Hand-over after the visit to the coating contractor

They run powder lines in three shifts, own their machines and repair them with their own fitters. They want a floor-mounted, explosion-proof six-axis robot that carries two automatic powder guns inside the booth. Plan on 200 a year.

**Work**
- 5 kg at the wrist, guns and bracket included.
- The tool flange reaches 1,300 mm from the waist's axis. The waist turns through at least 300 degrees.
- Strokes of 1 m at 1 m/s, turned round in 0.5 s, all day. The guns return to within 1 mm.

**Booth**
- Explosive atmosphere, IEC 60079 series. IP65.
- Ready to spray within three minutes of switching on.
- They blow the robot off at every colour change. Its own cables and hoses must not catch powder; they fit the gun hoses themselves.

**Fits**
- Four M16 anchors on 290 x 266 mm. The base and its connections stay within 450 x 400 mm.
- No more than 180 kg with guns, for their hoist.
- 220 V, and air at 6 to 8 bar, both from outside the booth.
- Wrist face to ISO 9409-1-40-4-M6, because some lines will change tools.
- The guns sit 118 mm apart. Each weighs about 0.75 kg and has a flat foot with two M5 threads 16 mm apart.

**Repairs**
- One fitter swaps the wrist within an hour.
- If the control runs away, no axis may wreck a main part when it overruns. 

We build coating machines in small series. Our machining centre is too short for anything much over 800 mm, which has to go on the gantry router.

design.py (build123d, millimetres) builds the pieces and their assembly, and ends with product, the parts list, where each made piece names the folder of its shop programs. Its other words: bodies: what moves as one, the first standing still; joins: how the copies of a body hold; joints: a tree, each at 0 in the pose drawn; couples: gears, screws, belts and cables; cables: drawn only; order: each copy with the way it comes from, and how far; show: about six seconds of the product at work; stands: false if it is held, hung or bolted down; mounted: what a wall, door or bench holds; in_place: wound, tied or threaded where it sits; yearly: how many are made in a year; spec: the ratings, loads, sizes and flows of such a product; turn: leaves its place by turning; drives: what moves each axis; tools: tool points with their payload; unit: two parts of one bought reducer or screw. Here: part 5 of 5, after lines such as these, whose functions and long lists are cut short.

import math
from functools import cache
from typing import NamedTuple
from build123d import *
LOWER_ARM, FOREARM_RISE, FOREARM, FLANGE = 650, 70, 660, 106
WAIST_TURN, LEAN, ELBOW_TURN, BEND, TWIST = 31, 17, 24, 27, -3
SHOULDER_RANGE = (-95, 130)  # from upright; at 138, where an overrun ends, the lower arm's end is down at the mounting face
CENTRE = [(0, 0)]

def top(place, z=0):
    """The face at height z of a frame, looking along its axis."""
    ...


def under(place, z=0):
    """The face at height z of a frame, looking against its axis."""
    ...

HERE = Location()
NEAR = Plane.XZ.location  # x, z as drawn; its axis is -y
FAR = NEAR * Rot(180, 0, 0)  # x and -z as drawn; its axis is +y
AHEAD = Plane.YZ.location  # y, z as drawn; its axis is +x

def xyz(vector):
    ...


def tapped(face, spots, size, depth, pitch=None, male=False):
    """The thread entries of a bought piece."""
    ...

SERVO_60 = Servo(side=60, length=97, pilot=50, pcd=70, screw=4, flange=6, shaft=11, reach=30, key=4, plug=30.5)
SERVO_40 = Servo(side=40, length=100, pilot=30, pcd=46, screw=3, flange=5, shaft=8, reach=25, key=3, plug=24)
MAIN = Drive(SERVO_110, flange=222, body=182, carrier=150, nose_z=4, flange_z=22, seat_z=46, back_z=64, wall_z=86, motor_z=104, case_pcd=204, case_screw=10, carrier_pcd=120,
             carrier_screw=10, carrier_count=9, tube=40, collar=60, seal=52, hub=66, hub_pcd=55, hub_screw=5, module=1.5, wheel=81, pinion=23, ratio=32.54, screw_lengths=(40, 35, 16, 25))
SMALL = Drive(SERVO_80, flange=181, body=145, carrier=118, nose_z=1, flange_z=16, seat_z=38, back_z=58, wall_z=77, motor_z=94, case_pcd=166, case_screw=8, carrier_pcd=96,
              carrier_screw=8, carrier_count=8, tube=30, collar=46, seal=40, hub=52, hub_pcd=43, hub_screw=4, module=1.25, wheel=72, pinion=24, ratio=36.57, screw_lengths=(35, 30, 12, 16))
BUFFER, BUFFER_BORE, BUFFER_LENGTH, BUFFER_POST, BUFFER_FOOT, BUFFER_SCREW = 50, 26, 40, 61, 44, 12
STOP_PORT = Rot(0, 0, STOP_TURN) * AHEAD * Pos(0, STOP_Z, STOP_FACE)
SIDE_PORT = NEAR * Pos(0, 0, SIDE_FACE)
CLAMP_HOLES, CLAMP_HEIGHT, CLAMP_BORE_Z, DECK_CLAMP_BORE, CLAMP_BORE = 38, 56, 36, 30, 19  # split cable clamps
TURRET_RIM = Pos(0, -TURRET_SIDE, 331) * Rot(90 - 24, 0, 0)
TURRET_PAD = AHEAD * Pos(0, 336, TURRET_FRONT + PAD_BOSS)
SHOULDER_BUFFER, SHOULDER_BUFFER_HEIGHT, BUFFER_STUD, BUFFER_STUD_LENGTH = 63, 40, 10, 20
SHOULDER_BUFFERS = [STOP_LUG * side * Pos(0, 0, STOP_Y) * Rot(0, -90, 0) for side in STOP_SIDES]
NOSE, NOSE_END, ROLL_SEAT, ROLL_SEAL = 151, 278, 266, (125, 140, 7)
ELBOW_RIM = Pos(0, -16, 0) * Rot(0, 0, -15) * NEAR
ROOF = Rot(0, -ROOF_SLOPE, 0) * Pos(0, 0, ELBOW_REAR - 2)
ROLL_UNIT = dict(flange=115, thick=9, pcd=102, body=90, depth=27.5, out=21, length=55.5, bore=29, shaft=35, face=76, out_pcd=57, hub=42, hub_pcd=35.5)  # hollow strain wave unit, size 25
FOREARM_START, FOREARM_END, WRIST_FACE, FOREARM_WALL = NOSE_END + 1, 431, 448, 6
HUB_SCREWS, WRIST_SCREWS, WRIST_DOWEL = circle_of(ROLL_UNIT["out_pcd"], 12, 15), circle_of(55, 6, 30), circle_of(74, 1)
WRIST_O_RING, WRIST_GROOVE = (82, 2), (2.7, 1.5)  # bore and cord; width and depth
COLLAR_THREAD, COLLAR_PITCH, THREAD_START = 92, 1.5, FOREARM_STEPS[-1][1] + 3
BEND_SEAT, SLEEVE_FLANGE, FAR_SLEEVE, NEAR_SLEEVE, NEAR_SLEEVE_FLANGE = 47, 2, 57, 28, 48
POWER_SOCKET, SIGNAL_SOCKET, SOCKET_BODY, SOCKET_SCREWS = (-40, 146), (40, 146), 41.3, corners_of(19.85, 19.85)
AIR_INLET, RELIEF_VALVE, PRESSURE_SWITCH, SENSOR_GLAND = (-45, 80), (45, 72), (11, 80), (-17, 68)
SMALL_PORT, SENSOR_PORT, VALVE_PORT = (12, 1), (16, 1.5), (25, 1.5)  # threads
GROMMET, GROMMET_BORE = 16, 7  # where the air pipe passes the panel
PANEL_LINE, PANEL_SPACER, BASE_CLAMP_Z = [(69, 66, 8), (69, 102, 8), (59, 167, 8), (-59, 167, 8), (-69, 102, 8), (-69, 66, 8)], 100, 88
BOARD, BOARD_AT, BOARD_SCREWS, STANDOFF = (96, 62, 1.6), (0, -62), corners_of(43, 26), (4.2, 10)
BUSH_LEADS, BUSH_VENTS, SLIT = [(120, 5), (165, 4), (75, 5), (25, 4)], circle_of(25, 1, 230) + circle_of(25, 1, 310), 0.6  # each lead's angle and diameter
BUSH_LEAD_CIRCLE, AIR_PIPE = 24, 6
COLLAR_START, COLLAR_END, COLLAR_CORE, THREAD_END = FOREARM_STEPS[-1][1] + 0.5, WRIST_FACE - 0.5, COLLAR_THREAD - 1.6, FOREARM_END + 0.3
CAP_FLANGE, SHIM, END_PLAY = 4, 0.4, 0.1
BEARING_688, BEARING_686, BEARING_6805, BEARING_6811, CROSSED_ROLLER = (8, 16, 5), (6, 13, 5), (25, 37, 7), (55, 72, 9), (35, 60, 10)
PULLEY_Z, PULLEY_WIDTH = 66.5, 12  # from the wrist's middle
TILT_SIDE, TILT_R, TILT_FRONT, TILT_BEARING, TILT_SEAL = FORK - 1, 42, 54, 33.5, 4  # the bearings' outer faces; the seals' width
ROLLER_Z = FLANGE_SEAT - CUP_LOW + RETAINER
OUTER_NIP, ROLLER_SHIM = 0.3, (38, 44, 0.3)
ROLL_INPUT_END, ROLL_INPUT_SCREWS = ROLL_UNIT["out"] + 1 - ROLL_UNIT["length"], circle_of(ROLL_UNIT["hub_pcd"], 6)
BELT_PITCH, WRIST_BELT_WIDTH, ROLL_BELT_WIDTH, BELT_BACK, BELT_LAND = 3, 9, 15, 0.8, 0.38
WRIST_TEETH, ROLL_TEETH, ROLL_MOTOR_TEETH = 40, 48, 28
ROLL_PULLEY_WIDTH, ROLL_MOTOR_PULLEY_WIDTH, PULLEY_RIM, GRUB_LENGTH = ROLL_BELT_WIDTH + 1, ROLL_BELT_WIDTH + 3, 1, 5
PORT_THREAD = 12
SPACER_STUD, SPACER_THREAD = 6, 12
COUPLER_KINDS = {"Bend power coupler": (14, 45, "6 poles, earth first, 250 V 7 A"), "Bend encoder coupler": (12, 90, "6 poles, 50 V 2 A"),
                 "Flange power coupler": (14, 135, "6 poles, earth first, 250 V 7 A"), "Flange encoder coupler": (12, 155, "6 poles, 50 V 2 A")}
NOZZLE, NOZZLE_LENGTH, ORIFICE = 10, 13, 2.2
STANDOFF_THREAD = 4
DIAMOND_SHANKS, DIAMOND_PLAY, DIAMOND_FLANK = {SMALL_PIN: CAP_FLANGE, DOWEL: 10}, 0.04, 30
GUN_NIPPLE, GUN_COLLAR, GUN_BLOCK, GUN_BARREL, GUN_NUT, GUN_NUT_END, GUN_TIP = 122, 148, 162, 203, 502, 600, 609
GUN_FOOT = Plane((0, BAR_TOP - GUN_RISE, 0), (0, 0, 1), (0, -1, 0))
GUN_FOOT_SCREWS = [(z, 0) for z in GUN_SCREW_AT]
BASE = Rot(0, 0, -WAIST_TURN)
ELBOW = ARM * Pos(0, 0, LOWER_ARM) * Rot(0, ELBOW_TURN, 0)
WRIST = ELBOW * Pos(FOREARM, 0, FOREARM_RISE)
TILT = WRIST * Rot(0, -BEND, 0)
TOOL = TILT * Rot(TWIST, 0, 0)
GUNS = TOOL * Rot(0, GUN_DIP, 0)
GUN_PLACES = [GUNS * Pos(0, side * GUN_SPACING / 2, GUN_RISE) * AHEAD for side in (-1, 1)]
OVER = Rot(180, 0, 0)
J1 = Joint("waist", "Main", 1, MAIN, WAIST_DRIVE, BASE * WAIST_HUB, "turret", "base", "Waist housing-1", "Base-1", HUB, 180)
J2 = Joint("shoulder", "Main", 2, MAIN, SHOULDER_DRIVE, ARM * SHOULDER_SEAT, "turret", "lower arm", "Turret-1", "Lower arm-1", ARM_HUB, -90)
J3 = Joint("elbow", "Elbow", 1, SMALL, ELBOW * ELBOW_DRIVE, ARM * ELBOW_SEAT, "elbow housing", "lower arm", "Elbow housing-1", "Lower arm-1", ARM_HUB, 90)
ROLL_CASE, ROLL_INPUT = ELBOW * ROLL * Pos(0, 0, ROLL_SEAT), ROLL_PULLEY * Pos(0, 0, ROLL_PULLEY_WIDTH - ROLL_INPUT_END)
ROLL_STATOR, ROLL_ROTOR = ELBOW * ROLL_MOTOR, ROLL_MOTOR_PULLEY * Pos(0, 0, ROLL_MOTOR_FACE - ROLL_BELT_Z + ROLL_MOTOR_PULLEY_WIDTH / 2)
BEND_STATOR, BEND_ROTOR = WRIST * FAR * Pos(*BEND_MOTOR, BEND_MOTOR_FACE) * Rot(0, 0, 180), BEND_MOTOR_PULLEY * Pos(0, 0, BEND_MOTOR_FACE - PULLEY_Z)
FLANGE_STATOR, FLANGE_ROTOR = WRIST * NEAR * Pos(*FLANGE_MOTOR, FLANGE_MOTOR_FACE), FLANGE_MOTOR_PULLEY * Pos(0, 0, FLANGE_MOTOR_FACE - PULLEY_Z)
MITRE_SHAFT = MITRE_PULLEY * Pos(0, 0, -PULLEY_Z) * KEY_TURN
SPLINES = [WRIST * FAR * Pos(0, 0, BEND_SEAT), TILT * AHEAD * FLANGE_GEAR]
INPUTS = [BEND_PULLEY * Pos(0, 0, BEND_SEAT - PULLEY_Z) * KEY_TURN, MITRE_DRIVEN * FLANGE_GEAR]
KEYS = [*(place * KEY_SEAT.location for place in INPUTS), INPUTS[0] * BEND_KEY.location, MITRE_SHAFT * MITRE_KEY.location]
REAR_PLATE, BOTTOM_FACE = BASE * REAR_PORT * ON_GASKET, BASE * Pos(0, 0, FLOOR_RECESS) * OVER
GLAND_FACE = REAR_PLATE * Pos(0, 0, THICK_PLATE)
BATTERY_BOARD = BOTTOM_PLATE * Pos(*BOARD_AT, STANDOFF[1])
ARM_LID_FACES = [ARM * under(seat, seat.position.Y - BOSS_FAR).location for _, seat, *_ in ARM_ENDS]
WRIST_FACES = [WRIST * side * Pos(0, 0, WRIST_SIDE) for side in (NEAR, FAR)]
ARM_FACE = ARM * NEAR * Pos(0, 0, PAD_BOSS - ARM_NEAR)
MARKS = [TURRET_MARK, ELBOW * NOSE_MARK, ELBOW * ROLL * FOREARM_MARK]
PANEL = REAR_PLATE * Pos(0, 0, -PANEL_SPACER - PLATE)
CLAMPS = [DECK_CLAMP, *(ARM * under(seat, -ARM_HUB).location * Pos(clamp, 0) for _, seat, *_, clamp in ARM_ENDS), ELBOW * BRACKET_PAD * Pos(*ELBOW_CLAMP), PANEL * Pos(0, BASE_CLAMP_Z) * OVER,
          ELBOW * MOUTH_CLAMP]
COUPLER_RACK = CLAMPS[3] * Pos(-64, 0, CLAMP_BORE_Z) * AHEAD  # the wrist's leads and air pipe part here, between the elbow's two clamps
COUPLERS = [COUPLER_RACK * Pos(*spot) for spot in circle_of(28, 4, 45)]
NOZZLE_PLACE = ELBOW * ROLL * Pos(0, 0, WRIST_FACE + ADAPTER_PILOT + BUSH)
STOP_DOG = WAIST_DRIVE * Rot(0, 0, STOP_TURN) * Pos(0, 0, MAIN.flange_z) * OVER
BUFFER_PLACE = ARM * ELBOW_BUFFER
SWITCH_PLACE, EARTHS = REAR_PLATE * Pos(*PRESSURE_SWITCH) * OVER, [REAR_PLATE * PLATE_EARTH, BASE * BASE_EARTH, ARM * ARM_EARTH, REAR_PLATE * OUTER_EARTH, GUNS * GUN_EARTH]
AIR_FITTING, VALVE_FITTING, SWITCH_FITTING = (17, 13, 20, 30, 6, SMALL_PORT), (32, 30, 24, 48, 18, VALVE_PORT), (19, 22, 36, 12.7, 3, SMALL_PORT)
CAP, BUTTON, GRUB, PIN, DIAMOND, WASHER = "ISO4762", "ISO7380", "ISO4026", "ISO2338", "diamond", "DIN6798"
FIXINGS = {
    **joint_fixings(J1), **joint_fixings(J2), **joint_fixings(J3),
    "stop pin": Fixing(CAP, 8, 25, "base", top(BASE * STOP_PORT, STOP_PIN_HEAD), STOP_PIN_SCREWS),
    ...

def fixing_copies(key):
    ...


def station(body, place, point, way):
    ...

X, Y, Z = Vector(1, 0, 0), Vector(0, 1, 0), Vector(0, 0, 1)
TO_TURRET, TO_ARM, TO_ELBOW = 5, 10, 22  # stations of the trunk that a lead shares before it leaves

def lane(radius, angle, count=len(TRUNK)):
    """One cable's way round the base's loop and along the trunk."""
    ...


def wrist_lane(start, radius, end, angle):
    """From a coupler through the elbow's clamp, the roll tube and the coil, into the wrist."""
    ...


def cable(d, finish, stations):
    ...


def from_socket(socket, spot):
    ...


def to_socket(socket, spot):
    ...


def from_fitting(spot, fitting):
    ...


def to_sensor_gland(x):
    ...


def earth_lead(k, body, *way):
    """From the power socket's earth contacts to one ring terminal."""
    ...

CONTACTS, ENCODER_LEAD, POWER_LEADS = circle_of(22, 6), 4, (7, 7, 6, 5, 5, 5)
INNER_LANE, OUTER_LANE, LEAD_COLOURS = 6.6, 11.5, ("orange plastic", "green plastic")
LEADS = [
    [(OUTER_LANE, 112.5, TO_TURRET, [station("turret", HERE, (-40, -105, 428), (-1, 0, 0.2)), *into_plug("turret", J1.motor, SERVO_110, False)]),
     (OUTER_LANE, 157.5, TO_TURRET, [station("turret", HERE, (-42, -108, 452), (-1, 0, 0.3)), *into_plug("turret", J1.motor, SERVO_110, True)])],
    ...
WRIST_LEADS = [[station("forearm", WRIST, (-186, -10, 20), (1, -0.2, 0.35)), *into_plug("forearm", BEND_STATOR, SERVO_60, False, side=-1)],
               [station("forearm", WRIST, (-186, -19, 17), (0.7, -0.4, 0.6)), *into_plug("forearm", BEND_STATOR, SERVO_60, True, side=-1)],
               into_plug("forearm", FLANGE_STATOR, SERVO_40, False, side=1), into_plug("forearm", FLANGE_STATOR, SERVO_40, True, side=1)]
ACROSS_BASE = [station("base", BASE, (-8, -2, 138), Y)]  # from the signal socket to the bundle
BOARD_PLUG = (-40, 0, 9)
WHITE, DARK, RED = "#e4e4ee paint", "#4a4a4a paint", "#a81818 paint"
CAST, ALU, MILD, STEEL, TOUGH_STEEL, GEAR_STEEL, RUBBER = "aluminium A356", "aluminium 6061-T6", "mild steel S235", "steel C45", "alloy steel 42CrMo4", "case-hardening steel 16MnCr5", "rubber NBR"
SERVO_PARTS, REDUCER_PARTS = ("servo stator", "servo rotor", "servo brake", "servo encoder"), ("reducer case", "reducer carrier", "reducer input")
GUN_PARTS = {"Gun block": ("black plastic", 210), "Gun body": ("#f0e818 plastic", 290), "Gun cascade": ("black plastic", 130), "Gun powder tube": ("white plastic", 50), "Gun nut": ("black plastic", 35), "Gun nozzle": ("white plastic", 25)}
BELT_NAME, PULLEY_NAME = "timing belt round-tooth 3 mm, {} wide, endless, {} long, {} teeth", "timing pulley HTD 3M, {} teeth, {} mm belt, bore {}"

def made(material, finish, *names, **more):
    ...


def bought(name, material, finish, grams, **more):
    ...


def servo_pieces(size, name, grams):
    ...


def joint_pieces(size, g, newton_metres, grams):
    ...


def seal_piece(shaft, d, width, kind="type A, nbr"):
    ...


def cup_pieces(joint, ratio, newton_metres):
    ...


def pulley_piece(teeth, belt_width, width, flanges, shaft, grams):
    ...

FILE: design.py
def collar_thread(male, z0, z1):
    return tapped(top(HERE, z1), CENTRE, COLLAR_THREAD, z1 - z0, COLLAR_PITCH, male)


def port_piece(name, port, grams):
    return bought(name, "brass", "nickel", grams, threads=tapped(top(HERE), CENTRE, port[0], PORT_THREAD, pitch=port[1], male=True))


def halves(name, number):
    return [f"{name} clamp {half}-{number}" for half in ("saddle", "cap")]


def rings(name, *numbers):
    return [f"{name} bearing {ring} ring-{k}" for k in numbers for ring in ("outer", "inner")]


def servo_copies(size, number):
    return [f"{size} {part}-{number}" for part in SERVO_PARTS]


def numbered(name, *numbers):
    return [f"{name}-{k}" for k in numbers]


def hinge(name, on, moves, place, limits=None, pose=0):
    """A hinge about a frame's axis; its limits are counted from the robot's zero, and `pose` is where it stands."""
    return {"name": name, "type": "hinge", "on": on, "moves": moves, "at": xyz(place.position), "axis": xyz(Plane(place).z_dir), **({"range": [limit - pose for limit in limits]} if limits else {})}


def put(names, place, travel):
    """A step of assembly: the pieces come from the side that the frame's axis points to; a negative travel is the other side."""
    return {"put": [names] if isinstance(names, str) else names, "from": xyz(Plane(place).z_dir * math.copysign(1, travel)), "travel": abs(travel)}


def fix(*keys):
    return [put(fixing_copies(key), FIXINGS[key].face.location, FIXINGS[key].length + 4) for key in keys]


def moves(place, *legs):
    return [xyz(Plane(place).from_local_coords(leg) - place.position) for leg in legs]


def aside(name, first, *steps):
    return {"group": name, "steps": [{"put": [first] if isinstance(first, str) else first}, *steps]}


def covered(gasket, cover, face, key, travel=20):
    return [put(gasket, face, travel), put(cover, face, travel), *fix(*(name for name in (key, f"{key} washers", f"{key} bonds") if name in FIXINGS))]


def reducer_steps(j):
    return [put(j.copies("tube seal"), j.case, -110),
            aside(f"{j.name} reducer", j.copies(*REDUCER_PARTS), put(j.copies("O-ring"), j.case, 25), put(j.copies("wheel"), j.case, 20), *fix(f"{j.name} wheel")),
            put(f"@{j.name} reducer", j.case, -100), *fix(f"{j.name} case"), put(j.copies("tube"), j.case, -120), *fix(f"{j.name} plugs")]


def motor_steps(j, travel):
    return [aside(f"{j.name} motor", j.copies(*SERVO_PARTS), put(j.copies("pinion"), j.motor, 40), *fix(f"{j.name} pinion")), put(f"@{j.name} motor", j.case, travel), *fix(f"{j.name} motor")]


def belt_motor(name, servo, plate, pulley_, place):
    return aside(f"{name} motor", servo, put(plate, place, 40), *fix(f"{name} motor"), put(pulley_, place, 25), *fix(f"{name} motor pulley"))


def cup_steps(name, k):
    """A strain wave set, from its flexspline to its input cap."""
    joint, place = name.capitalize(), SPLINES[k - 1]
    return [put(f"{joint} flexspline-1", place, 60), put(f"Clamp ring-{k}", place, 60), *fix(f"{name} cup"), put(rings("Pilot", k), place, 50), put(f"{joint} circular spline-1", place, 30),
            aside(f"{name} input", f"{joint} shaft-1", put(f"Key-{k}", KEYS[k - 1], 8), put(f"{joint} wave generator-1", place, 50), put(f"Shim-{k}", place, 40)),
            put(f"@{name} input", place, 50), aside(f"{name} cap", f"Input cap-{k}", put(rings("Input", k), place, -15), *fix(f"{name} cap dowel", f"{name} cap diamond pin")), put(f"@{name} cap", place, 45), *fix(f"{name} spline")]


BODIES = {
    "base": ["Base-1"],
    "turret": ["Waist housing-1", "Stop dog-1", "Turret-1", "Turret gasket-1", "Turret cover-1", *numbered("Main face seal", 1, 2), "Pad-1", "Zero mark-1", *halves("Deck", 1), *numbered("Shoulder buffer", 1, 2)],
    "lower arm": ["Lower arm-1", "Shoulder lid-1", "Shoulder lid gasket-1", "Elbow lid-1", "Elbow lid gasket-1", "Zero disc-1", *numbered("Pad", 2, 3, 4), *halves("Cable", 1), *halves("Cable", 2), "Earth terminal-3",
                  "Buffer post-1", "Buffer-1"],
    "elbow housing": ["Elbow housing-1", "Elbow gasket-1", "Elbow cover-1", "Elbow face seal-1", *numbered("Small pad", 1, 2), "Zero mark-2", *halves("Cable", 3), *halves("Cable", 4), "Roll bracket-1", "Roll belt-1", "Roll reducer housing-1", "Roll seal-1",
                      "Wrist servo stator-1", "Wrist servo brake-1", "Wrist servo encoder-1", *(f"{name}-1" for name in COUPLER_KINDS), "Pipe union-1"],
    "roll input": ["Roll reducer input-1", "Roll pulley-1"],
    "roll rotor": ["Wrist servo rotor-1", "Roll motor pulley-1"],
    "forearm": ["Forearm-1", "Roll reducer output-1", "Roll tube-1", "Zero mark-3", "Harness bush-1", "Purge nozzle-1", "Wrist O-ring-1", "Seal track-1", "Wrist collar-1", "Wrist adapter-1", "Sleeve shim-1",
                "Wrist body-1", *numbered("Wrist gasket", 1, 2), *numbered("Wrist cover", 1, 2), "Far sleeve-1", "Near sleeve-1", "Bend plate-1", "Flange plate-1",
                "Wrist servo stator-2", "Wrist servo brake-2", "Wrist servo encoder-2", "Flange servo stator-1", "Flange servo brake-1", "Flange servo encoder-1", "Bend belt-1", "Flange belt-1", "Bend circular spline-1", "Input cap-1",
                *numbered("Input bearing outer ring", 1, 3, 4), "Far bearing inner ring-1", "Near bearing inner ring-1"],
    "bend input": ["Bend shaft-1", "Bend wave generator-1", "Key-1", "Key-3", "Shim-1", "Wrist pulley-1", "Input bearing inner ring-1", "Pilot bearing inner ring-1"],
    "bend rotor": ["Wrist servo rotor-2", "Bend motor pulley-1"],
    "tilt housing": ["Tilt housing-1", "Bend flexspline-1", "Clamp ring-1", "Pilot bearing outer ring-1", "Far bearing outer ring-1", "Near bearing outer ring-1", "Far seal-1", "Near seal-1", "Spline plate-1", "Bearing housing-1",
                     "Seal cap-1", "Flange seal-1", "Flange bearing outer ring-1", "Flange circular spline-1", "Input cap-2", "Input bearing outer ring-2"],
    "mitre shaft": ["Mitre shaft-1", "Mitre gear-1", "Key-4", "Shim-3", "Wrist pulley-2", *numbered("Input bearing inner ring", 3, 4)],
    "flange rotor": ["Flange servo rotor-1", "Flange motor pulley-1"],
    "flange input": ["Flange shaft-1", "Flange wave generator-1", "Key-2", "Shim-2", "Mitre gear-2", "Input bearing inner ring-2", "Pilot bearing inner ring-2"],
    "tool": ["Tool flange-1", "Retainer-1", "Retainer shim-1", "Flange bearing inner ring-1", "Flange flexspline-1", "Clamp ring-2", "Pilot bearing outer ring-2", "Gun flange-1", "Gun post-1", "Gun bar-1", "Earth terminal-5",
             *(copy for part in GUN_PARTS for copy in numbered(part, 1, 2))]}
for j in (J1, J2, J3):
    BODIES[j.case_body] += j.copies("reducer case", "O-ring", "tube seal", "servo stator", "servo brake", "servo encoder")
    BODIES[j.carrier_body] += j.copies("reducer carrier", "tube")
    BODIES[f"{j.name} input"], BODIES[f"{j.name} rotor"] = j.copies("reducer input", "wheel"), j.copies("servo rotor", "pinion")
for key, fixing in FIXINGS.items():
    BODIES[fixing.body] += fixing_copies(key)

product = {
    "name": "Six-axis explosion-proof coating robot with two powder guns",
    "yearly": 200,
    "pieces": {
        **made("ductile iron", DARK, "Base"),
        **made(CAST, DARK, "Waist housing"),
        **made(CAST, WHITE, "Turret", "Turret cover", "Lower arm", "Elbow housing", "Elbow cover", "Wrist body", "Wrist cover"),
        **made(CAST, WHITE, "Forearm", threads=collar_thread(True, THREAD_START, FOREARM_END)),
        **made(STEEL, WHITE, "Wrist collar", threads=collar_thread(False, THREAD_START, THREAD_END)),
        **made(MILD, DARK, "Side lid", "Rear plate", "Gland plate", "Bottom plate"),
        **made(MILD, "zinc steel", "Roll bracket", "Bend plate", "Flange plate", "Socket panel"),
        **made(MILD, "bright steel", "Sleeve shim"),
        **made(ALU, WHITE, "Shoulder lid", "Elbow lid", "Tilt housing", "Gun flange", "Gun post", "Gun bar", "Zero mark"),
        **made(ALU, RED, "Pad", "Small pad", "Zero disc"),
        **made(ALU, "#2f9c9c paint", "Spline plate"),
        **made(ALU, "#181818 anodised aluminium", "Bearing housing", "Seal cap"),
        **made(ALU, "aluminium", "Input cap", "Roll tube", "Wrist adapter"),
        **made(RUBBER, "black rubber", "Side gasket", "Rear gasket", "Gland gasket", "Bottom gasket", "Shoulder lid gasket", "Elbow lid gasket", "Turret gasket", "Elbow gasket", "Wrist gasket", "Harness bush"),
        **made(GEAR_STEEL, "grey steel", "Main wheel", "Main pinion", "Elbow wheel", "Elbow pinion"),
        **made(STEEL, "nickel", "Main tube", "Elbow tube", "Near sleeve", "Far sleeve"),
        **made(STEEL, "blackened steel", "Clamp ring", "Bend shaft", "Flange shaft", "Mitre shaft", "Tool flange"),
        **made(STEEL, "zinc steel", "Stop pin"),
        **made(STEEL, "ground steel", "Seal track"),
        **made(TOUGH_STEEL, "blackened steel", "Stop dog", "Retainer"),
        **made(TOUGH_STEEL, "zinc steel", "Buffer post"),
        **made("FR4", "green", "Battery board"),
        **servo_pieces("Main", "AC servo motor 110 frame, 220 V 1.5 kW, 5 N m, 3000 rpm, 3500 at most, with shaft oil seal, 24 V brake of 10 N m, thermal protector and absolute encoder", 6500),
        **servo_pieces("Elbow", "AC servo motor 80 frame, 220 V 750 W, 2.4 N m, 3000 rpm, 5000 at most, with shaft oil seal, 24 V brake of 3.2 N m, thermal protector and absolute encoder", 3000),
        **servo_pieces("Wrist", "AC servo motor 60 frame, 220 V 200 W, 0.64 N m, 3000 rpm, 6000 at most, with 24 V brake of 1.3 N m, thermal protector and absolute encoder", 1300),
        **servo_pieces("Flange", "AC servo motor 40 frame, 220 V 150 W, 0.48 N m, 3000 rpm, 6000 at most, with 24 V brake of 0.48 N m, thermal protector and absolute encoder", 700),
        **joint_pieces("Main", MAIN, 490, 14600),
        **joint_pieces("Elbow", SMALL, 265, 8500),
        "Main face seal": bought("V-ring face seal 220 type L, for shafts of 210 to 233, fkm", "rubber", "#8c1c1c rubber", 45),
        "Elbow face seal": bought("V-ring face seal 140 type L, for shafts of 135 to 145, fkm", "rubber", "#8c1c1c rubber", 28),
        "Buffer": bought(f"polyurethane buffer tube {BUFFER} x {BUFFER_BORE} x {BUFFER_LENGTH}, 90 Shore A", "rubber", "black rubber", 70),
        "Shoulder buffer": bought(f"polyurethane stop buffer {SHOULDER_BUFFER} x {SHOULDER_BUFFER_HEIGHT}, 92 Shore A, on a steel plate with a stud M{BUFFER_STUD}, 350 J", "rubber", "black rubber", 220,
                                  threads=tapped(top(HERE), CENTRE, BUFFER_STUD, BUFFER_STUD_LENGTH, male=True)),
        **{f"Roll reducer {part}": bought("strain wave reducer, hollow unit 25, 50 to 1, 39 N m, bore 29", "alloy steel", "grey steel", grams, **more) for part, grams, more in (
            ("housing", 1428, {}), ("output", 420, {"threads": tapped(top(HERE, ROLL_UNIT["out"]), HUB_SCREWS, 4, 6.5)}), ("input", 200, {"threads": tapped(under(HERE, ROLL_INPUT_END), ROLL_INPUT_SCREWS, 3, 5)}))},
        **cup_pieces("Bend", 80, 34),
        **cup_pieces("Flange", 50, 25),
        "Roll seal": seal_piece(*ROLL_SEAL, "type AS with a dust lip, nbr"),  # the dust lip, with grease behind it, is not drawn
        "Wrist O-ring": {"bought": "ORING {}x{}".format(*WRIST_O_RING)},
        "Far seal": seal_piece(FAR_SLEEVE, BEARING_6811[1], TILT_SEAL),  # no stock size: the seal maker turns it to order
        "Near seal": seal_piece(NEAR_SLEEVE, BEARING_6805[1], TILT_SEAL, "nbr with a conductive earthing lip"),
        "Flange seal": seal_piece(50, 58, TILT_SEAL, "nbr with a conductive earthing lip"),
        **{f"{name} bearing {ring} ring": {"bought": f"BEARING {size}"} for name, size in (("Input", 688), ("Pilot", 686), ("Near", 6805)) for ring in ("outer", "inner")},
        **{f"Far bearing {ring} ring": bought("thin section bearing 55 x 72 x 9, radial, sealed, 8.8 kN", "bearing steel", "ground steel", grams) for ring, grams in (("outer", 53), ("inner", 30))},
        **{f"Flange bearing {ring} ring": bought("crossed roller bearing 35 x 60 x 10, split outer ring, 9.1 kN", "bearing steel", "ground steel", grams) for ring, grams in (("outer", 76), ("inner", 54))},
        **{f"{name} belt": bought(BELT_NAME.format(width, BELT_PITCH * teeth, teeth), "rubber", "black rubber", round(0.007 * width * teeth, 1), flexible=True)
           for name, width, teeth in (("Roll", ROLL_BELT_WIDTH, 71), ("Bend", WRIST_BELT_WIDTH, 115), ("Flange", WRIST_BELT_WIDTH, 150))},
        "Roll pulley": bought(PULLEY_NAME.format(ROLL_TEETH, ROLL_BELT_WIDTH, ROLL_UNIT["bore"]), "aluminium 6061", "aluminium", 36),
        "Roll motor pulley": pulley_piece(ROLL_MOTOR_TEETH, ROLL_BELT_WIDTH, ROLL_MOTOR_PULLEY_WIDTH, "two flanges", SERVO_60, 19),
        "Bend motor pulley": pulley_piece(WRIST_TEETH, WRIST_BELT_WIDTH, PULLEY_WIDTH, "two flanges", SERVO_60, 31),
        "Flange motor pulley": pulley_piece(WRIST_TEETH, WRIST_BELT_WIDTH, PULLEY_WIDTH, "two flanges", SERVO_40, 33),
        "Wrist pulley": pulley_piece(WRIST_TEETH, WRIST_BELT_WIDTH, PULLEY_WIDTH, "one flange", SERVO_40, 32),
        "Mitre gear": bought("mitre gear, module 1, 20 teeth, bore 8, hardened, with a pin hole of 3", "alloy steel", "blackened steel", 17),
        "Key": bought("parallel key 3 x 3 x 10, form A", "steel C45", "bright steel", 0.7),
        "Shim": bought(f"shim ring 8 x 10 x {SHIM}, picked from 0.1 to 0.8 in steps of 0.05", "spring steel", "bright steel", 0.1),
        "Retainer shim": bought("precision shim ring {} x {} x {}, picked from 0.25 to 0.45 in steps of 0.01".format(*ROLLER_SHIM), "spring steel", "bright steel", 0.9),
        **{f"{name} clamp {half}": bought(f"split harness clamp, bore {bore}, for two M6", "PA6", "black plastic", grams)
           for name, bore, weights in (("Deck", DECK_CLAMP_BORE, (25, 11)), ("Cable", CLAMP_BORE, (29, 15))) for half, grams in zip(("saddle", "cap"), weights)},
        "Power socket": bought("sealed circular flange socket with gasket and cable grip, size 28, 37 poles, 500 V 13 A, keyed", "aluminium 6061", "#55603c paint", 130),
        "Signal socket": bought("sealed circular flange socket with gasket and cable grip, size 28, 42 poles, 50 V 5 A, keyed", "aluminium 6061", "#55603c paint", 120),
        "Cable gland": port_piece("cable gland M25 x 1.5, Ex db eb, for cable of 14 to 20", VALVE_PORT, 190),
        "Sensor gland": port_piece("cable gland M16 x 1.5, Ex eb, blue, for the intrinsically safe cable", SENSOR_PORT, 50),
        "Panel spacer": bought(f"hexagon spacer M6 x {PANEL_SPACER}, male and female", "steel", "zinc steel", 52,
                               threads=tapped(top(HERE, SPACER_STUD), CENTRE, 6, SPACER_STUD, male=True) + tapped(under(HERE, -PANEL_SPACER), CENTRE, 6, SPACER_THREAD)),
        "Grommet": bought(f"push-in cable grommet, groove {GROMMET} for 3/16 inch plate, bore {GROMMET_BORE}", "rubber", "black rubber", 2, flexible=True),
        **{name: bought(f"screened in-line push-pull plug and socket, metal shell {d} across, keys {code} degrees apart, {insert}", "brass", "nickel", d + 2) for name, (d, code, insert) in COUPLER_KINDS.items()},
        "Purge nozzle": bought(f"restrictor nozzle with a locking nut, for 6 mm tube, orifice {ORIFICE}", "brass", "nickel", 5),
        "Pipe union": bought("straight union with locking nuts, for 6 mm tube", "brass", "nickel", 12),
        "Air inlet": port_piece("bulkhead fitting M12 x 1 with locking nuts, for 6 mm tube", SMALL_PORT, 30),
        "Relief valve": port_piece("purge outlet valve M25 x 1.5 with spark arrester, opens at 30 mbar, 500 l/min; its flow switch closes at 150 l/min, Ex ia, 8 V 8 mA", VALVE_PORT, 190),
        "Pressure switch": port_piece("differential pressure switch M12 x 1, closes at 5 mbar, Ex ia, 8 V 8 mA", SMALL_PORT, 70),
        "Earth terminal": bought("ring terminal M5, 2.5 to 6 mm2", "copper", "tin", 1),
        "Standoff": bought("blind clinch standoff M3, 10 long", "steel", "zinc steel", 0.9, threads=tapped(top(HERE, STANDOFF[1]), CENTRE, 3, STANDOFF_THREAD)),
        **{part: bought("automatic electrostatic powder gun, 100 kV 120 uA, with flat jet nozzle", "acetal (POM)", finish, grams, **({"threads": tapped(GUN_FOOT, GUN_FOOT_SCREWS, 5, 12)} if part == "Gun block" else {}))
           for part, (finish, grams) in GUN_PARTS.items()},
        **{f.piece: {"bought": f"{f.standard} {'' if f.standard == PIN else 'M'}{f.size}x{f.length}"} for f in FIXINGS.values() if f.standard not in (DIAMOND, WASHER)},
        **{f.piece: bought(f"diamond locating pin, hardened and ground, shank {f.size} p6 x {DIAMOND_SHANKS[f.size]}, head {f.size - DIAMOND_PLAY:g}, {f.length} long", "alloy steel", "ground steel", round(0.0054 * f.size**2 * f.length, 1))
           for f in FIXINGS.values() if f.standard == DIAMOND},
        **{f.piece: bought(f"toothed lock washer DIN 6798 A for M{f.size}", "spring steel", "zinc steel", round(0.05 * f.size, 2)) for f in FIXINGS.values() if f.standard == WASHER}},
    "bodies": BODIES,
    # The standoffs are clinched, and the three V-rings are stretched over their steps and drawn as they sit. The small bearings' outer rings are push fits, which their shafts keep against a shoulder
    "joins": [[a, b, "press"] for a, b in (
        *((copy, f.host) for key, f in FIXINGS.items() if f.host for copy in fixing_copies(key)),
        *((*j.copies("tube seal"), j.housing) for j in (J1, J2, J3)),
        *((copy, "Bottom plate-1") for copy in numbered("Standoff", 1, 2, 3, 4)),
        ("Main face seal-1", "Waist housing-1"), ("Main face seal-2", "Main reducer case-2"), ("Elbow face seal-1", "Elbow reducer case-1"), ("Roll seal-1", "Elbow housing-1"), ("Roll tube-1", "Forearm-1"),
        ("Seal track-1", "Forearm-1"), ("Buffer-1", "Buffer post-1"), ("Far seal-1", "Tilt housing-1"), ("Near seal-1", "Tilt housing-1"), ("Flange seal-1", "Seal cap-1"),
        ("Far bearing outer ring-1", "Tilt housing-1"), ("Near bearing outer ring-1", "Tilt housing-1"),
        *((f"Input bearing outer ring-{k + 1}", seat) for k, seat in enumerate(("Input cap-1", "Input cap-2", "Near sleeve-1", "Near sleeve-1"))),
        *((f"Pilot bearing outer ring-{k}", f"Clamp ring-{k}") for k in (1, 2)))],
    # The ranges are the controller's. Just past them the waist's dog meets its pin, the lower arm a buffer at either end, and the falling forearm the elbow's buffer.
    "joints": [
        hinge("waist", "base", "turret", J1.case, (-170, 170), WAIST_TURN),
        hinge("shoulder", "turret", "lower arm", J2.case * OVER, SHOULDER_RANGE, -LEAN),
        hinge("elbow", "lower arm", "elbow housing", J3.case * OVER, (-100, 80), ELBOW_TURN),
        hinge("roll", "elbow housing", "forearm", ROLL_CASE, (-200, 200)),
        hinge("bend", "forearm", "tilt housing", WRIST * NEAR, (-115, 115), BEND),
        hinge("flange", "tilt housing", "tool", TILT * AHEAD * Pos(0, 0, ROLLER_Z), (-360, 360), TWIST),
        *(hinge(f"{j.name} {part}", j.case_body, f"{j.name} {part}", place) for j in (J1, J2, J3) for part, place in (("input", j.case), ("rotor", j.motor * OVER))),
        hinge("roll input", "elbow housing", "roll input", ROLL_INPUT),
        hinge("roll rotor", "elbow housing", "roll rotor", ROLL_ROTOR),
        hinge("bend input", "forearm", "bend input", INPUTS[0]),
        hinge("bend rotor", "forearm", "bend rotor", BEND_ROTOR),
        hinge("flange input", "tilt housing", "flange input", INPUTS[1]),
        hinge("mitre shaft", "tilt housing", "mitre shaft", MITRE_SHAFT),  # it runs in the forearm's near sleeve; its turn is counted against the tilt housing, where the mitre gears meet
        hinge("flange rotor", "forearm", "flange rotor", FLANGE_ROTOR)],
    "couples": [
        *(couple for j, sense in ((J1, -1), (J2, -1), (J3, 1)) for couple in (
            {"follows": f"{j.name} input", "drive": j.name, "ratio": sense * j.g.ratio, "between": j.copies("reducer input", "reducer carrier"), "unit": True},
            {"follows": f"{j.name} rotor", "drive": f"{j.name} input", "ratio": -j.g.wheel / j.g.pinion, "between": j.copies("pinion", "wheel")})),
        {"follows": "roll input", "drive": "roll", "ratio": -50, "between": ["Roll reducer input-1", "Roll reducer output-1"], "unit": True},
        {"follows": "roll rotor", "drive": "roll input", "between": ["Roll motor pulley-1", "Roll pulley-1"], "belt": "Roll belt-1"},
        {"follows": "bend input", "drive": "bend", "ratio": 80, "between": ["Bend wave generator-1", "Bend flexspline-1"], "unit": True},
        {"follows": "bend rotor", "drive": "bend input", "between": ["Bend motor pulley-1", "Wrist pulley-1"], "belt": "Bend belt-1"},
        {"follows": "flange input", "drive": "flange", "ratio": 50, "between": ["Flange wave generator-1", "Flange flexspline-1"], "unit": True},
        {"follows": "mitre shaft", "drive": "flange input", "ratio": 1, "between": ["Mitre gear-1", "Mitre gear-2"]},
        {"follows": "flange rotor", "drive": "mitre shaft", "between": ["Flange motor pulley-1", "Wrist pulley-2"], "belt": "Flange belt-1"}],
    # Waist and shoulder: 5 N m x 81 / 23 x 32.54 x 0.8 = 458 N m, under the reducer's 490; the shoulder's full speed takes 3360 rpm.
    "drives": [{"joint": joint, "by": servo_copies(size, number)[:2], "rated": rated, "peak": peak, "speed": speed, "brake": True, **more} for joint, size, number, rated, peak, speed, more in (
        ("waist", "Main", 1, 455, 1200, 160, {}), ("shoulder", "Main", 2, 455, 1200, 176, {}), ("elbow", "Elbow", 1, 200, 500, 192, {}),
        ("roll", "Wrist", 1, 39, 98, 392, {}), ("bend", "Wrist", 2, 34, 74, 392, {}), ("flange", "Flange", 1, 17.6, 56, 600, {"with": "bend"}))],
    "tools": [{"on": "Tool flange-1", "at": xyz((TOOL * Pos(FLANGE, 0, 0)).position), "payload_kg": 5}],

    # The cabinet outside the booth holds the drives, the 24 V supply, the safety relay, the purge unit and its barriers; its cables pass the gland plate and end at the two sockets inside the base.
    # Motor rail, 220 V three-phase from six drives, on the power socket (13 A a pin, 20 A for 3 s): waist and shoulder 6 A, 18 A peak, 1 mm2; elbow 4.2 A, 12 A peak, 0.75 mm2;
    #   roll and bend 1.6 A, 5 A peak, and flange 1.4 A, 4.5 A peak, 0.5 mm2. Each orange lead has three phases, earth and the brake pair; all earth cores are joined on four pins.
    # Brake rail, 24 V 2.7 A from the cabinet's supply, one relay output of its drive for each brake: 0.7, 0.7, 0.42, 0.3, 0.3 and 0.25 A. The brakes close when it drops.
    # Encoder rail, 5 V 0.15 A from each drive, on the signal socket; each green lead has supply, data and back-up pairs; the winding's thermal protector reports through it.
    # Screens: each lead's braid runs from its motor's plug to the shell of its socket in the base; those of the wrist pass through the metal shells of their couplers.
    # Back-up rail, 3.6 V 0.3 mA from the two cells on the battery board, each behind its fuse and diode, through a resistor for each encoder; the grey lead takes it to the signal socket.
    # Purge signals, 8 V 8 mA each from an intrinsically safe barrier in the cabinet, by the light blue leads and a gland of their own: the pressure switch, and the flow switch in the outlet.
#   The arm holds 48 l of free air. The purge unit meters 170 to 200 l/min into the pipe, and counts 120 s only while the outlet proves 150 l/min (300 l, 6.2 changes; IEC 60079-2 asks for 5)
    #   and the pipe's back pressure stays over 4 bar. Only the nozzle in the wrist holds that (4.4 to 5.3 bar): a pipe that is open or broken anywhere before it gives 3 bar at most.
    #   Only then do motor, brake and encoder rails come on. The stop buttons of cabinet and pendant, or the loss of the 5 mbar, drop their contactors, and a new purge is needed.
    # Earth: the booth's bonding lead goes to the terminal outside the rear plate. Rear plate, base and lower arm each have a lead and a screw of their own; turret, elbow housing and wrist are earthed by their motors' leads.
    #   Each lid and cover is bonded by two toothed washers; pads, marks, nose and gun bracket by joint faces that are bare of paint and anodising. The earthing lips of the near seal and the flange seal bridge axes 5 and 6.
    #   The guns take their own leads and hoses, which are fitted on site; their earth lead goes to the terminal under the gun bar.
    # Purge air: inlet, blue pipe to the nozzle in the wrist, back through every link and cable tube, out at the outlet valve.
    "cables": [
        *(cable(d, finish, [from_socket(socket, spot), *across, *lane(radius, angle, count), *rest]) for spot, power, leads in zip(CONTACTS, POWER_LEADS, LEADS)
          for d, finish, socket, across, (radius, angle, count, rest) in zip((power, ENCODER_LEAD), LEAD_COLOURS, (POWER_SOCKET, SIGNAL_SOCKET), ([], ACROSS_BASE), leads)),
        *(cable(d, LEAD_COLOURS[k % 2], [*wrist_lane(COUPLERS[k], INNER_LANE, BUSH_LEAD_CIRCLE / 2, angle), *WRIST_LEADS[k]]) for k, (angle, d) in enumerate(BUSH_LEADS)),
        cable(AIR_PIPE, "blue plastic", [from_fitting(AIR_INLET, AIR_FITTING), station("base", PANEL, (*AIR_INLET, 0), -Z), *lane(0, 0)[1:], station("elbow housing", COUPLER_RACK, (0, 0, 0), Z)]),
        cable(AIR_PIPE, "blue plastic", [*wrist_lane(COUPLER_RACK, 0, 0, 270), station("forearm", NOZZLE_PLACE, (0, 0, 8), Z)]),
        cable(4, "grey plastic", [station("base", BATTERY_BOARD, BOARD_PLUG, Z), station("base", BASE, (-30, -88, 110), Z), station("base", BASE, (-8, -60, 142), Y), to_socket(SIGNAL_SOCKET, (0, -3))]),
        cable(3, "#80c0f0 plastic", [station("base", SWITCH_PLACE, (0, 0, SWITCH_FITTING[2]), Z), station("base", REAR_PLATE, (-2, 74, -54), (-1, -0.4, 0)), to_sensor_gland(2)]),
        cable(3, "#80c0f0 plastic", [from_fitting((RELIEF_VALVE[0], RELIEF_VALVE[1] - 10), VALVE_FITTING), station("base", REAR_PLATE, (14, 62, -66), -X), to_sensor_gland(-2)]),
        earth_lead(0, "base", station("base", BASE, (-18, 64, 146), Y), station("base", BASE, (-62, 86, 142), -X), station("base", BASE, (-104, 52, 113), (-0.5, -1, -0.2)), station("base", BASE, (-146, 12, 103), -X)),
        # The base's own earth lead has a loop, which lets the rear plate come right out with its panel.
        earth_lead(1, "base", station("base", BASE, (-8, 68, 152), Y), station("base", BASE, (-26, 112, 152), -X), station("base", BASE, (-48, 70, 168), -Y), station("base", BASE, (-66, 36, 182), (-0.3, -1, 0.1))),
        earth_lead(2, "lower arm", *lane(OUTER_LANE, 22.5, TO_ARM), station("lower arm", EARTHS[2], (52, 0, 19), -X))],
    # Each endless belt is looped round its motor's pulley and slid onto the other from the side. A spring scale pulls the motor along its slots, to 45 N a run at the wrist and 70 at the roll, while the screws are tightened.
    # The roll motor swings its rear end toward the cover and comes out past the elbow's motor, which stays in and keeps its brake on the forearm.
    # Two long guide studs in the roll reducer's output lead the forearm onto its pilot and hold it while the first screws go in.
    # The harness is pulled in before the covers go on, with the clamps' caps lifted. The wrist comes with its own leads, whose plugs pass the roll tube one by one; parted at their couplers, they also let the roll belt off.
    "order": [
        {"put": ["Base-1"]}, *fix("waist dowel"),
        aside("turret", "Waist housing-1", put("Main face seal-1", HERE, -15), *reducer_steps(J1), aside("stop dog", "Stop dog-1", *fix("stop dog dowel")), put("@stop dog", STOP_DOG, 35), *fix("stop dog"),
              *motor_steps(J1, 60), put(halves("Deck", 1), HERE, 20), *fix("clamp 1", "deck dowel", "deck diamond pin"), put("Turret-1", HERE, 200), *fix("deck")),
        put("@turret", HERE, 80), *fix("waist carrier", "waist drain"), put("Earth terminal-2", EARTHS[1], 15), *fix("earth 2"), put("Stop pin-1", BASE * STOP_PORT, 60), *fix("stop pin"),
        *reducer_steps(J2), *motor_steps(J2, 230), put("Main face seal-2", J2.case, -30), put("Pad-1", TURRET_PAD, 10), put("Zero mark-1", MARKS[0], 10), *fix("turret pad", "mark 1", "turret eye"),
        *(put(f"Shoulder buffer-{k + 1}", place, 25) for k, place in enumerate(SHOULDER_BUFFERS)),
        aside("lower arm", "Lower arm-1", *fix("shoulder dowel", "elbow dowel"), put([*numbered("Pad", 2, 3, 4), "Zero disc-1"], ARM_FACE, 10), *fix("arm pads"),
              put("Buffer post-1", BUFFER_PLACE, 10), *fix("buffer"), put("Buffer-1", BUFFER_PLACE, 50)),
        put("@lower arm", J2.case, -50), *fix("shoulder carrier", "shoulder drain"), put("Earth terminal-3", EARTHS[2], 15), *fix("earth 3"),
        aside("elbow", "Elbow housing-1", *reducer_steps(J3), put("Elbow face seal-1", J3.case, -50),
              aside("roll reducer", ["Roll reducer housing-1", "Roll reducer output-1", "Roll reducer input-1"], put("Roll pulley-1", ROLL_CASE, -15), *fix("roll pulley")),
              put("@roll reducer", ROLL_CASE, 70), *fix("roll case"), put("Roll seal-1", ROLL_CASE, 25),
              *motor_steps(J3, 160), belt_motor("roll", servo_copies("Wrist", 1), "Roll bracket-1", "Roll motor pulley-1", ROLL_STATOR),
              {"put": ["@roll motor"], "turn": {"at": xyz((ELBOW * Pos(231, -23, 0)).position), "axis": xyz(Plane(ELBOW).z_dir), "angle": 18}, "path": moves(ELBOW, (-6, -12, 6), (-14, -38, -2), (0, -130, 2))},
              {"put": ["Roll belt-1"], "in_place": "wound"}, *fix("roll bracket"), put(halves("Cable", 3), CLAMPS[3], 130), put(halves("Cable", 4), CLAMPS[5], 130), *fix("clamp 4", "clamp 6"),
              put(numbered("Small pad", 1, 2), ELBOW * ROOF, 10), put("Zero mark-2", MARKS[1], 10), *fix("roof pads", "mark 2", "roof eye", "roof plug", "nose plug")),
        put("@elbow", J3.case, 60), *fix("elbow carrier", "elbow drain"), *(put(halves("Cable", k), CLAMPS[k], 80) for k in (1, 2)), *fix("clamp 2", "clamp 3"),
        aside("forearm", "Forearm-1", put("Seal track-1", ROLL_CASE, -15), put("Roll tube-1", ROLL_CASE, 240), put("Zero mark-3", MARKS[2], 10), *fix("mark 3")),
        put("@forearm", ROLL_CASE, 90), put(fixing_copies("forearm"), ROLL_CASE, 175), put("Wrist O-ring-1", ROLL_CASE, 10),
        aside("flange gear", "Bearing housing-1", put(rings("Flange", 1), TILT * AHEAD, 20), aside("seal cap", "Seal cap-1", put("Flange seal-1", TILT * AHEAD, 10)), put("@seal cap", TILT * AHEAD, 15),
              aside("tool flange", "Tool flange-1", *fix("tool dowel")), put("@tool flange", TILT * AHEAD, 30),
              put("Retainer shim-1", TILT * AHEAD, -25), put("Retainer-1", TILT * AHEAD, -25), put("Spline plate-1", TILT * AHEAD, -15), *fix("nose"), *cup_steps("flange", 2),
              put("Mitre gear-2", SPLINES[1], 20), *fix("mitre gear 2")),
        aside("tilt housing", "Tilt housing-1", put(rings("Far", 1), TILT * FAR, 20), put("Far seal-1", TILT * FAR, 10), put(rings("Near", 1), TILT * NEAR, 20), put("Near seal-1", TILT * NEAR, 10),
              put("@flange gear", TILT * AHEAD, 55), *fix("spline plate")),
        aside("near sleeve", "Near sleeve-1", put(rings("Input", 3), WRIST * NEAR, -15), put(rings("Input", 4), WRIST * NEAR, 10), put("Mitre shaft-1", WRIST * NEAR, -60), put("Mitre gear-1", WRIST * NEAR, -20), *fix("mitre gear 1")),
        aside("wrist adapter", "Wrist adapter-1", *fix("wrist dowel"), put("Wrist collar-1", ROLL_CASE, 30)),
        aside("wrist", "Wrist body-1", put("@tilt housing", ROLL_CASE, 100), put("Far sleeve-1", WRIST * FAR, 40), put("Sleeve shim-1", WRIST * NEAR, 15), put("@near sleeve", WRIST * NEAR, 60), *fix("near sleeve"),
              put("Shim-3", WRIST * NEAR, 15), put("Key-4", KEYS[3], 8), put("Wrist pulley-2", WRIST * NEAR, 15), *fix("mitre pulley"),
              *cup_steps("bend", 1), put("Key-3", KEYS[2], 8), put("Wrist pulley-1", WRIST * FAR, 15), *fix("bend pulley"),
              belt_motor("bend", servo_copies("Wrist", 2), "Bend plate-1", "Bend motor pulley-1", BEND_STATOR), put("@bend motor", BEND_STATOR, 120), {"put": ["Bend belt-1"], "in_place": "wound"}, *fix("bend plate"),
              belt_motor("flange", servo_copies("Flange", 1), "Flange plate-1", "Flange motor pulley-1", FLANGE_STATOR), put("@flange motor", FLANGE_STATOR, 120), {"put": ["Flange belt-1"], "in_place": "wound"}, *fix("flange plate"),
              put("Purge nozzle-1", ROLL_CASE, -25), put("Harness bush-1", ROLL_CASE, -15), put("@wrist adapter", ROLL_CASE, -15), *fix("wrist adapter")),
        put("@wrist", ROLL_CASE, 25), *fix("collar lock"), put([*(f"{name}-1" for name in COUPLER_KINDS), "Pipe union-1"], CLAMPS[3], 130),
        *(step for k, face in enumerate(WRIST_FACES) for step in covered(f"Wrist gasket-{k + 1}", f"Wrist cover-{k + 1}", face, f"wrist cover {k + 1}", 25)),
        *fix("elbow cover dowels"), *covered("Elbow gasket-1", "Elbow cover-1", ELBOW * ELBOW_RIM, "elbow cover", 90),
        *covered("Elbow lid gasket-1", "Elbow lid-1", ARM_LID_FACES[1], "elbow lid"), *covered("Shoulder lid gasket-1", "Shoulder lid-1", ARM_LID_FACES[0], "shoulder lid"),
        *fix("turret cover dowels"), *covered("Turret gasket-1", "Turret cover-1", TURRET_RIM, "turret cover", 100),
        aside("bottom plate", "Bottom plate-1", put(numbered("Standoff", 1, 2, 3, 4), HERE, -15), put("Battery board-1", HERE, 10), *fix("board")),
        *covered("Bottom gasket-1", "@bottom plate", BOTTOM_FACE, "bottom plate", 40),
        aside("panel", "Socket panel-1", put("Grommet-1", PANEL, 10), put(["Power socket-1", "Signal socket-1"], PANEL, 40), *fix("sockets"), put(halves("Deck", 2), CLAMPS[4], 20), *fix("clamp 5")),
        aside("rear plate", "Rear plate-1", put(["Sensor gland-1", "Air inlet-1", "Relief valve-1", "Earth terminal-4"], REAR_PLATE, 55), put(["Pressure switch-1", "Earth terminal-1"], REAR_PLATE, -15),
              *fix("earth 1", "earth 4"), put(numbered("Panel spacer", 1, 2, 3, 4), REAR_PLATE, -15), put("@panel", REAR_PLATE, -30), *fix("panel")),
        *covered("Rear gasket-1", "@rear plate", REAR_PLATE, "rear plate", 180), *covered("Side gasket-1", "Side lid-1", BASE * SIDE_PORT, "side lid"),
        aside("gland plate", "Gland plate-1", put(numbered("Cable gland", 1, 2), GLAND_FACE, 25)), *covered("Gland gasket-1", "@gland plate", GLAND_FACE, "gland plate"),
        aside("gun post", "Gun flange-1", put("Gun post-1", TOOL * AHEAD, 10), *fix("post foot")), put("@gun post", TOOL * AHEAD, 15), *fix("gun flange"),
        put("Gun bar-1", TOOL * AHEAD, 25), *fix("post head"), *(put([f"{part}-{k}" for part in GUN_PARTS], GUNS, 20) for k in (1, 2)), *fix("guns"), put("Earth terminal-5", EARTHS[4], 10), *fix("earth 5")],
    "show": [
        {"move": {"waist": -100, "shoulder": 30, "elbow": -35, "roll": 25, "bend": 15, "flange": -20}, "seconds": 1.2},
        {"move": {"waist": 75, "shoulder": 36, "elbow": -33, "roll": -25, "bend": 20, "flange": 20}, "seconds": 1.6},
        {"move": {"shoulder": 55, "elbow": -10, "bend": 60}, "seconds": 0.7},
        {"move": {"waist": -60, "shoulder": 60, "elbow": -5, "roll": 40, "bend": 65, "flange": -45}, "seconds": 1.4},
        {"move": {"waist": 0, "shoulder": 0, "elbow": 0, "roll": 0, "bend": 0, "flange": 0}, "seconds": 1.1}],
    "stands": False,
    "mounted": ["Base-1"],
    "spec": {"grams": 153000, "volts": 220, "ip": 65, "mates": [["Tool flange-1", "PCD 40"]],
             "flows": [{"of": "air", "bar": 1, "in": xyz((place * Pos(0, 0, GUN_NIPPLE + 2)).position), "out": xyz((place * Pos(3, 0, GUN_TIP - 2)).position), "bore": 2} for place in GUN_PLACES]}}
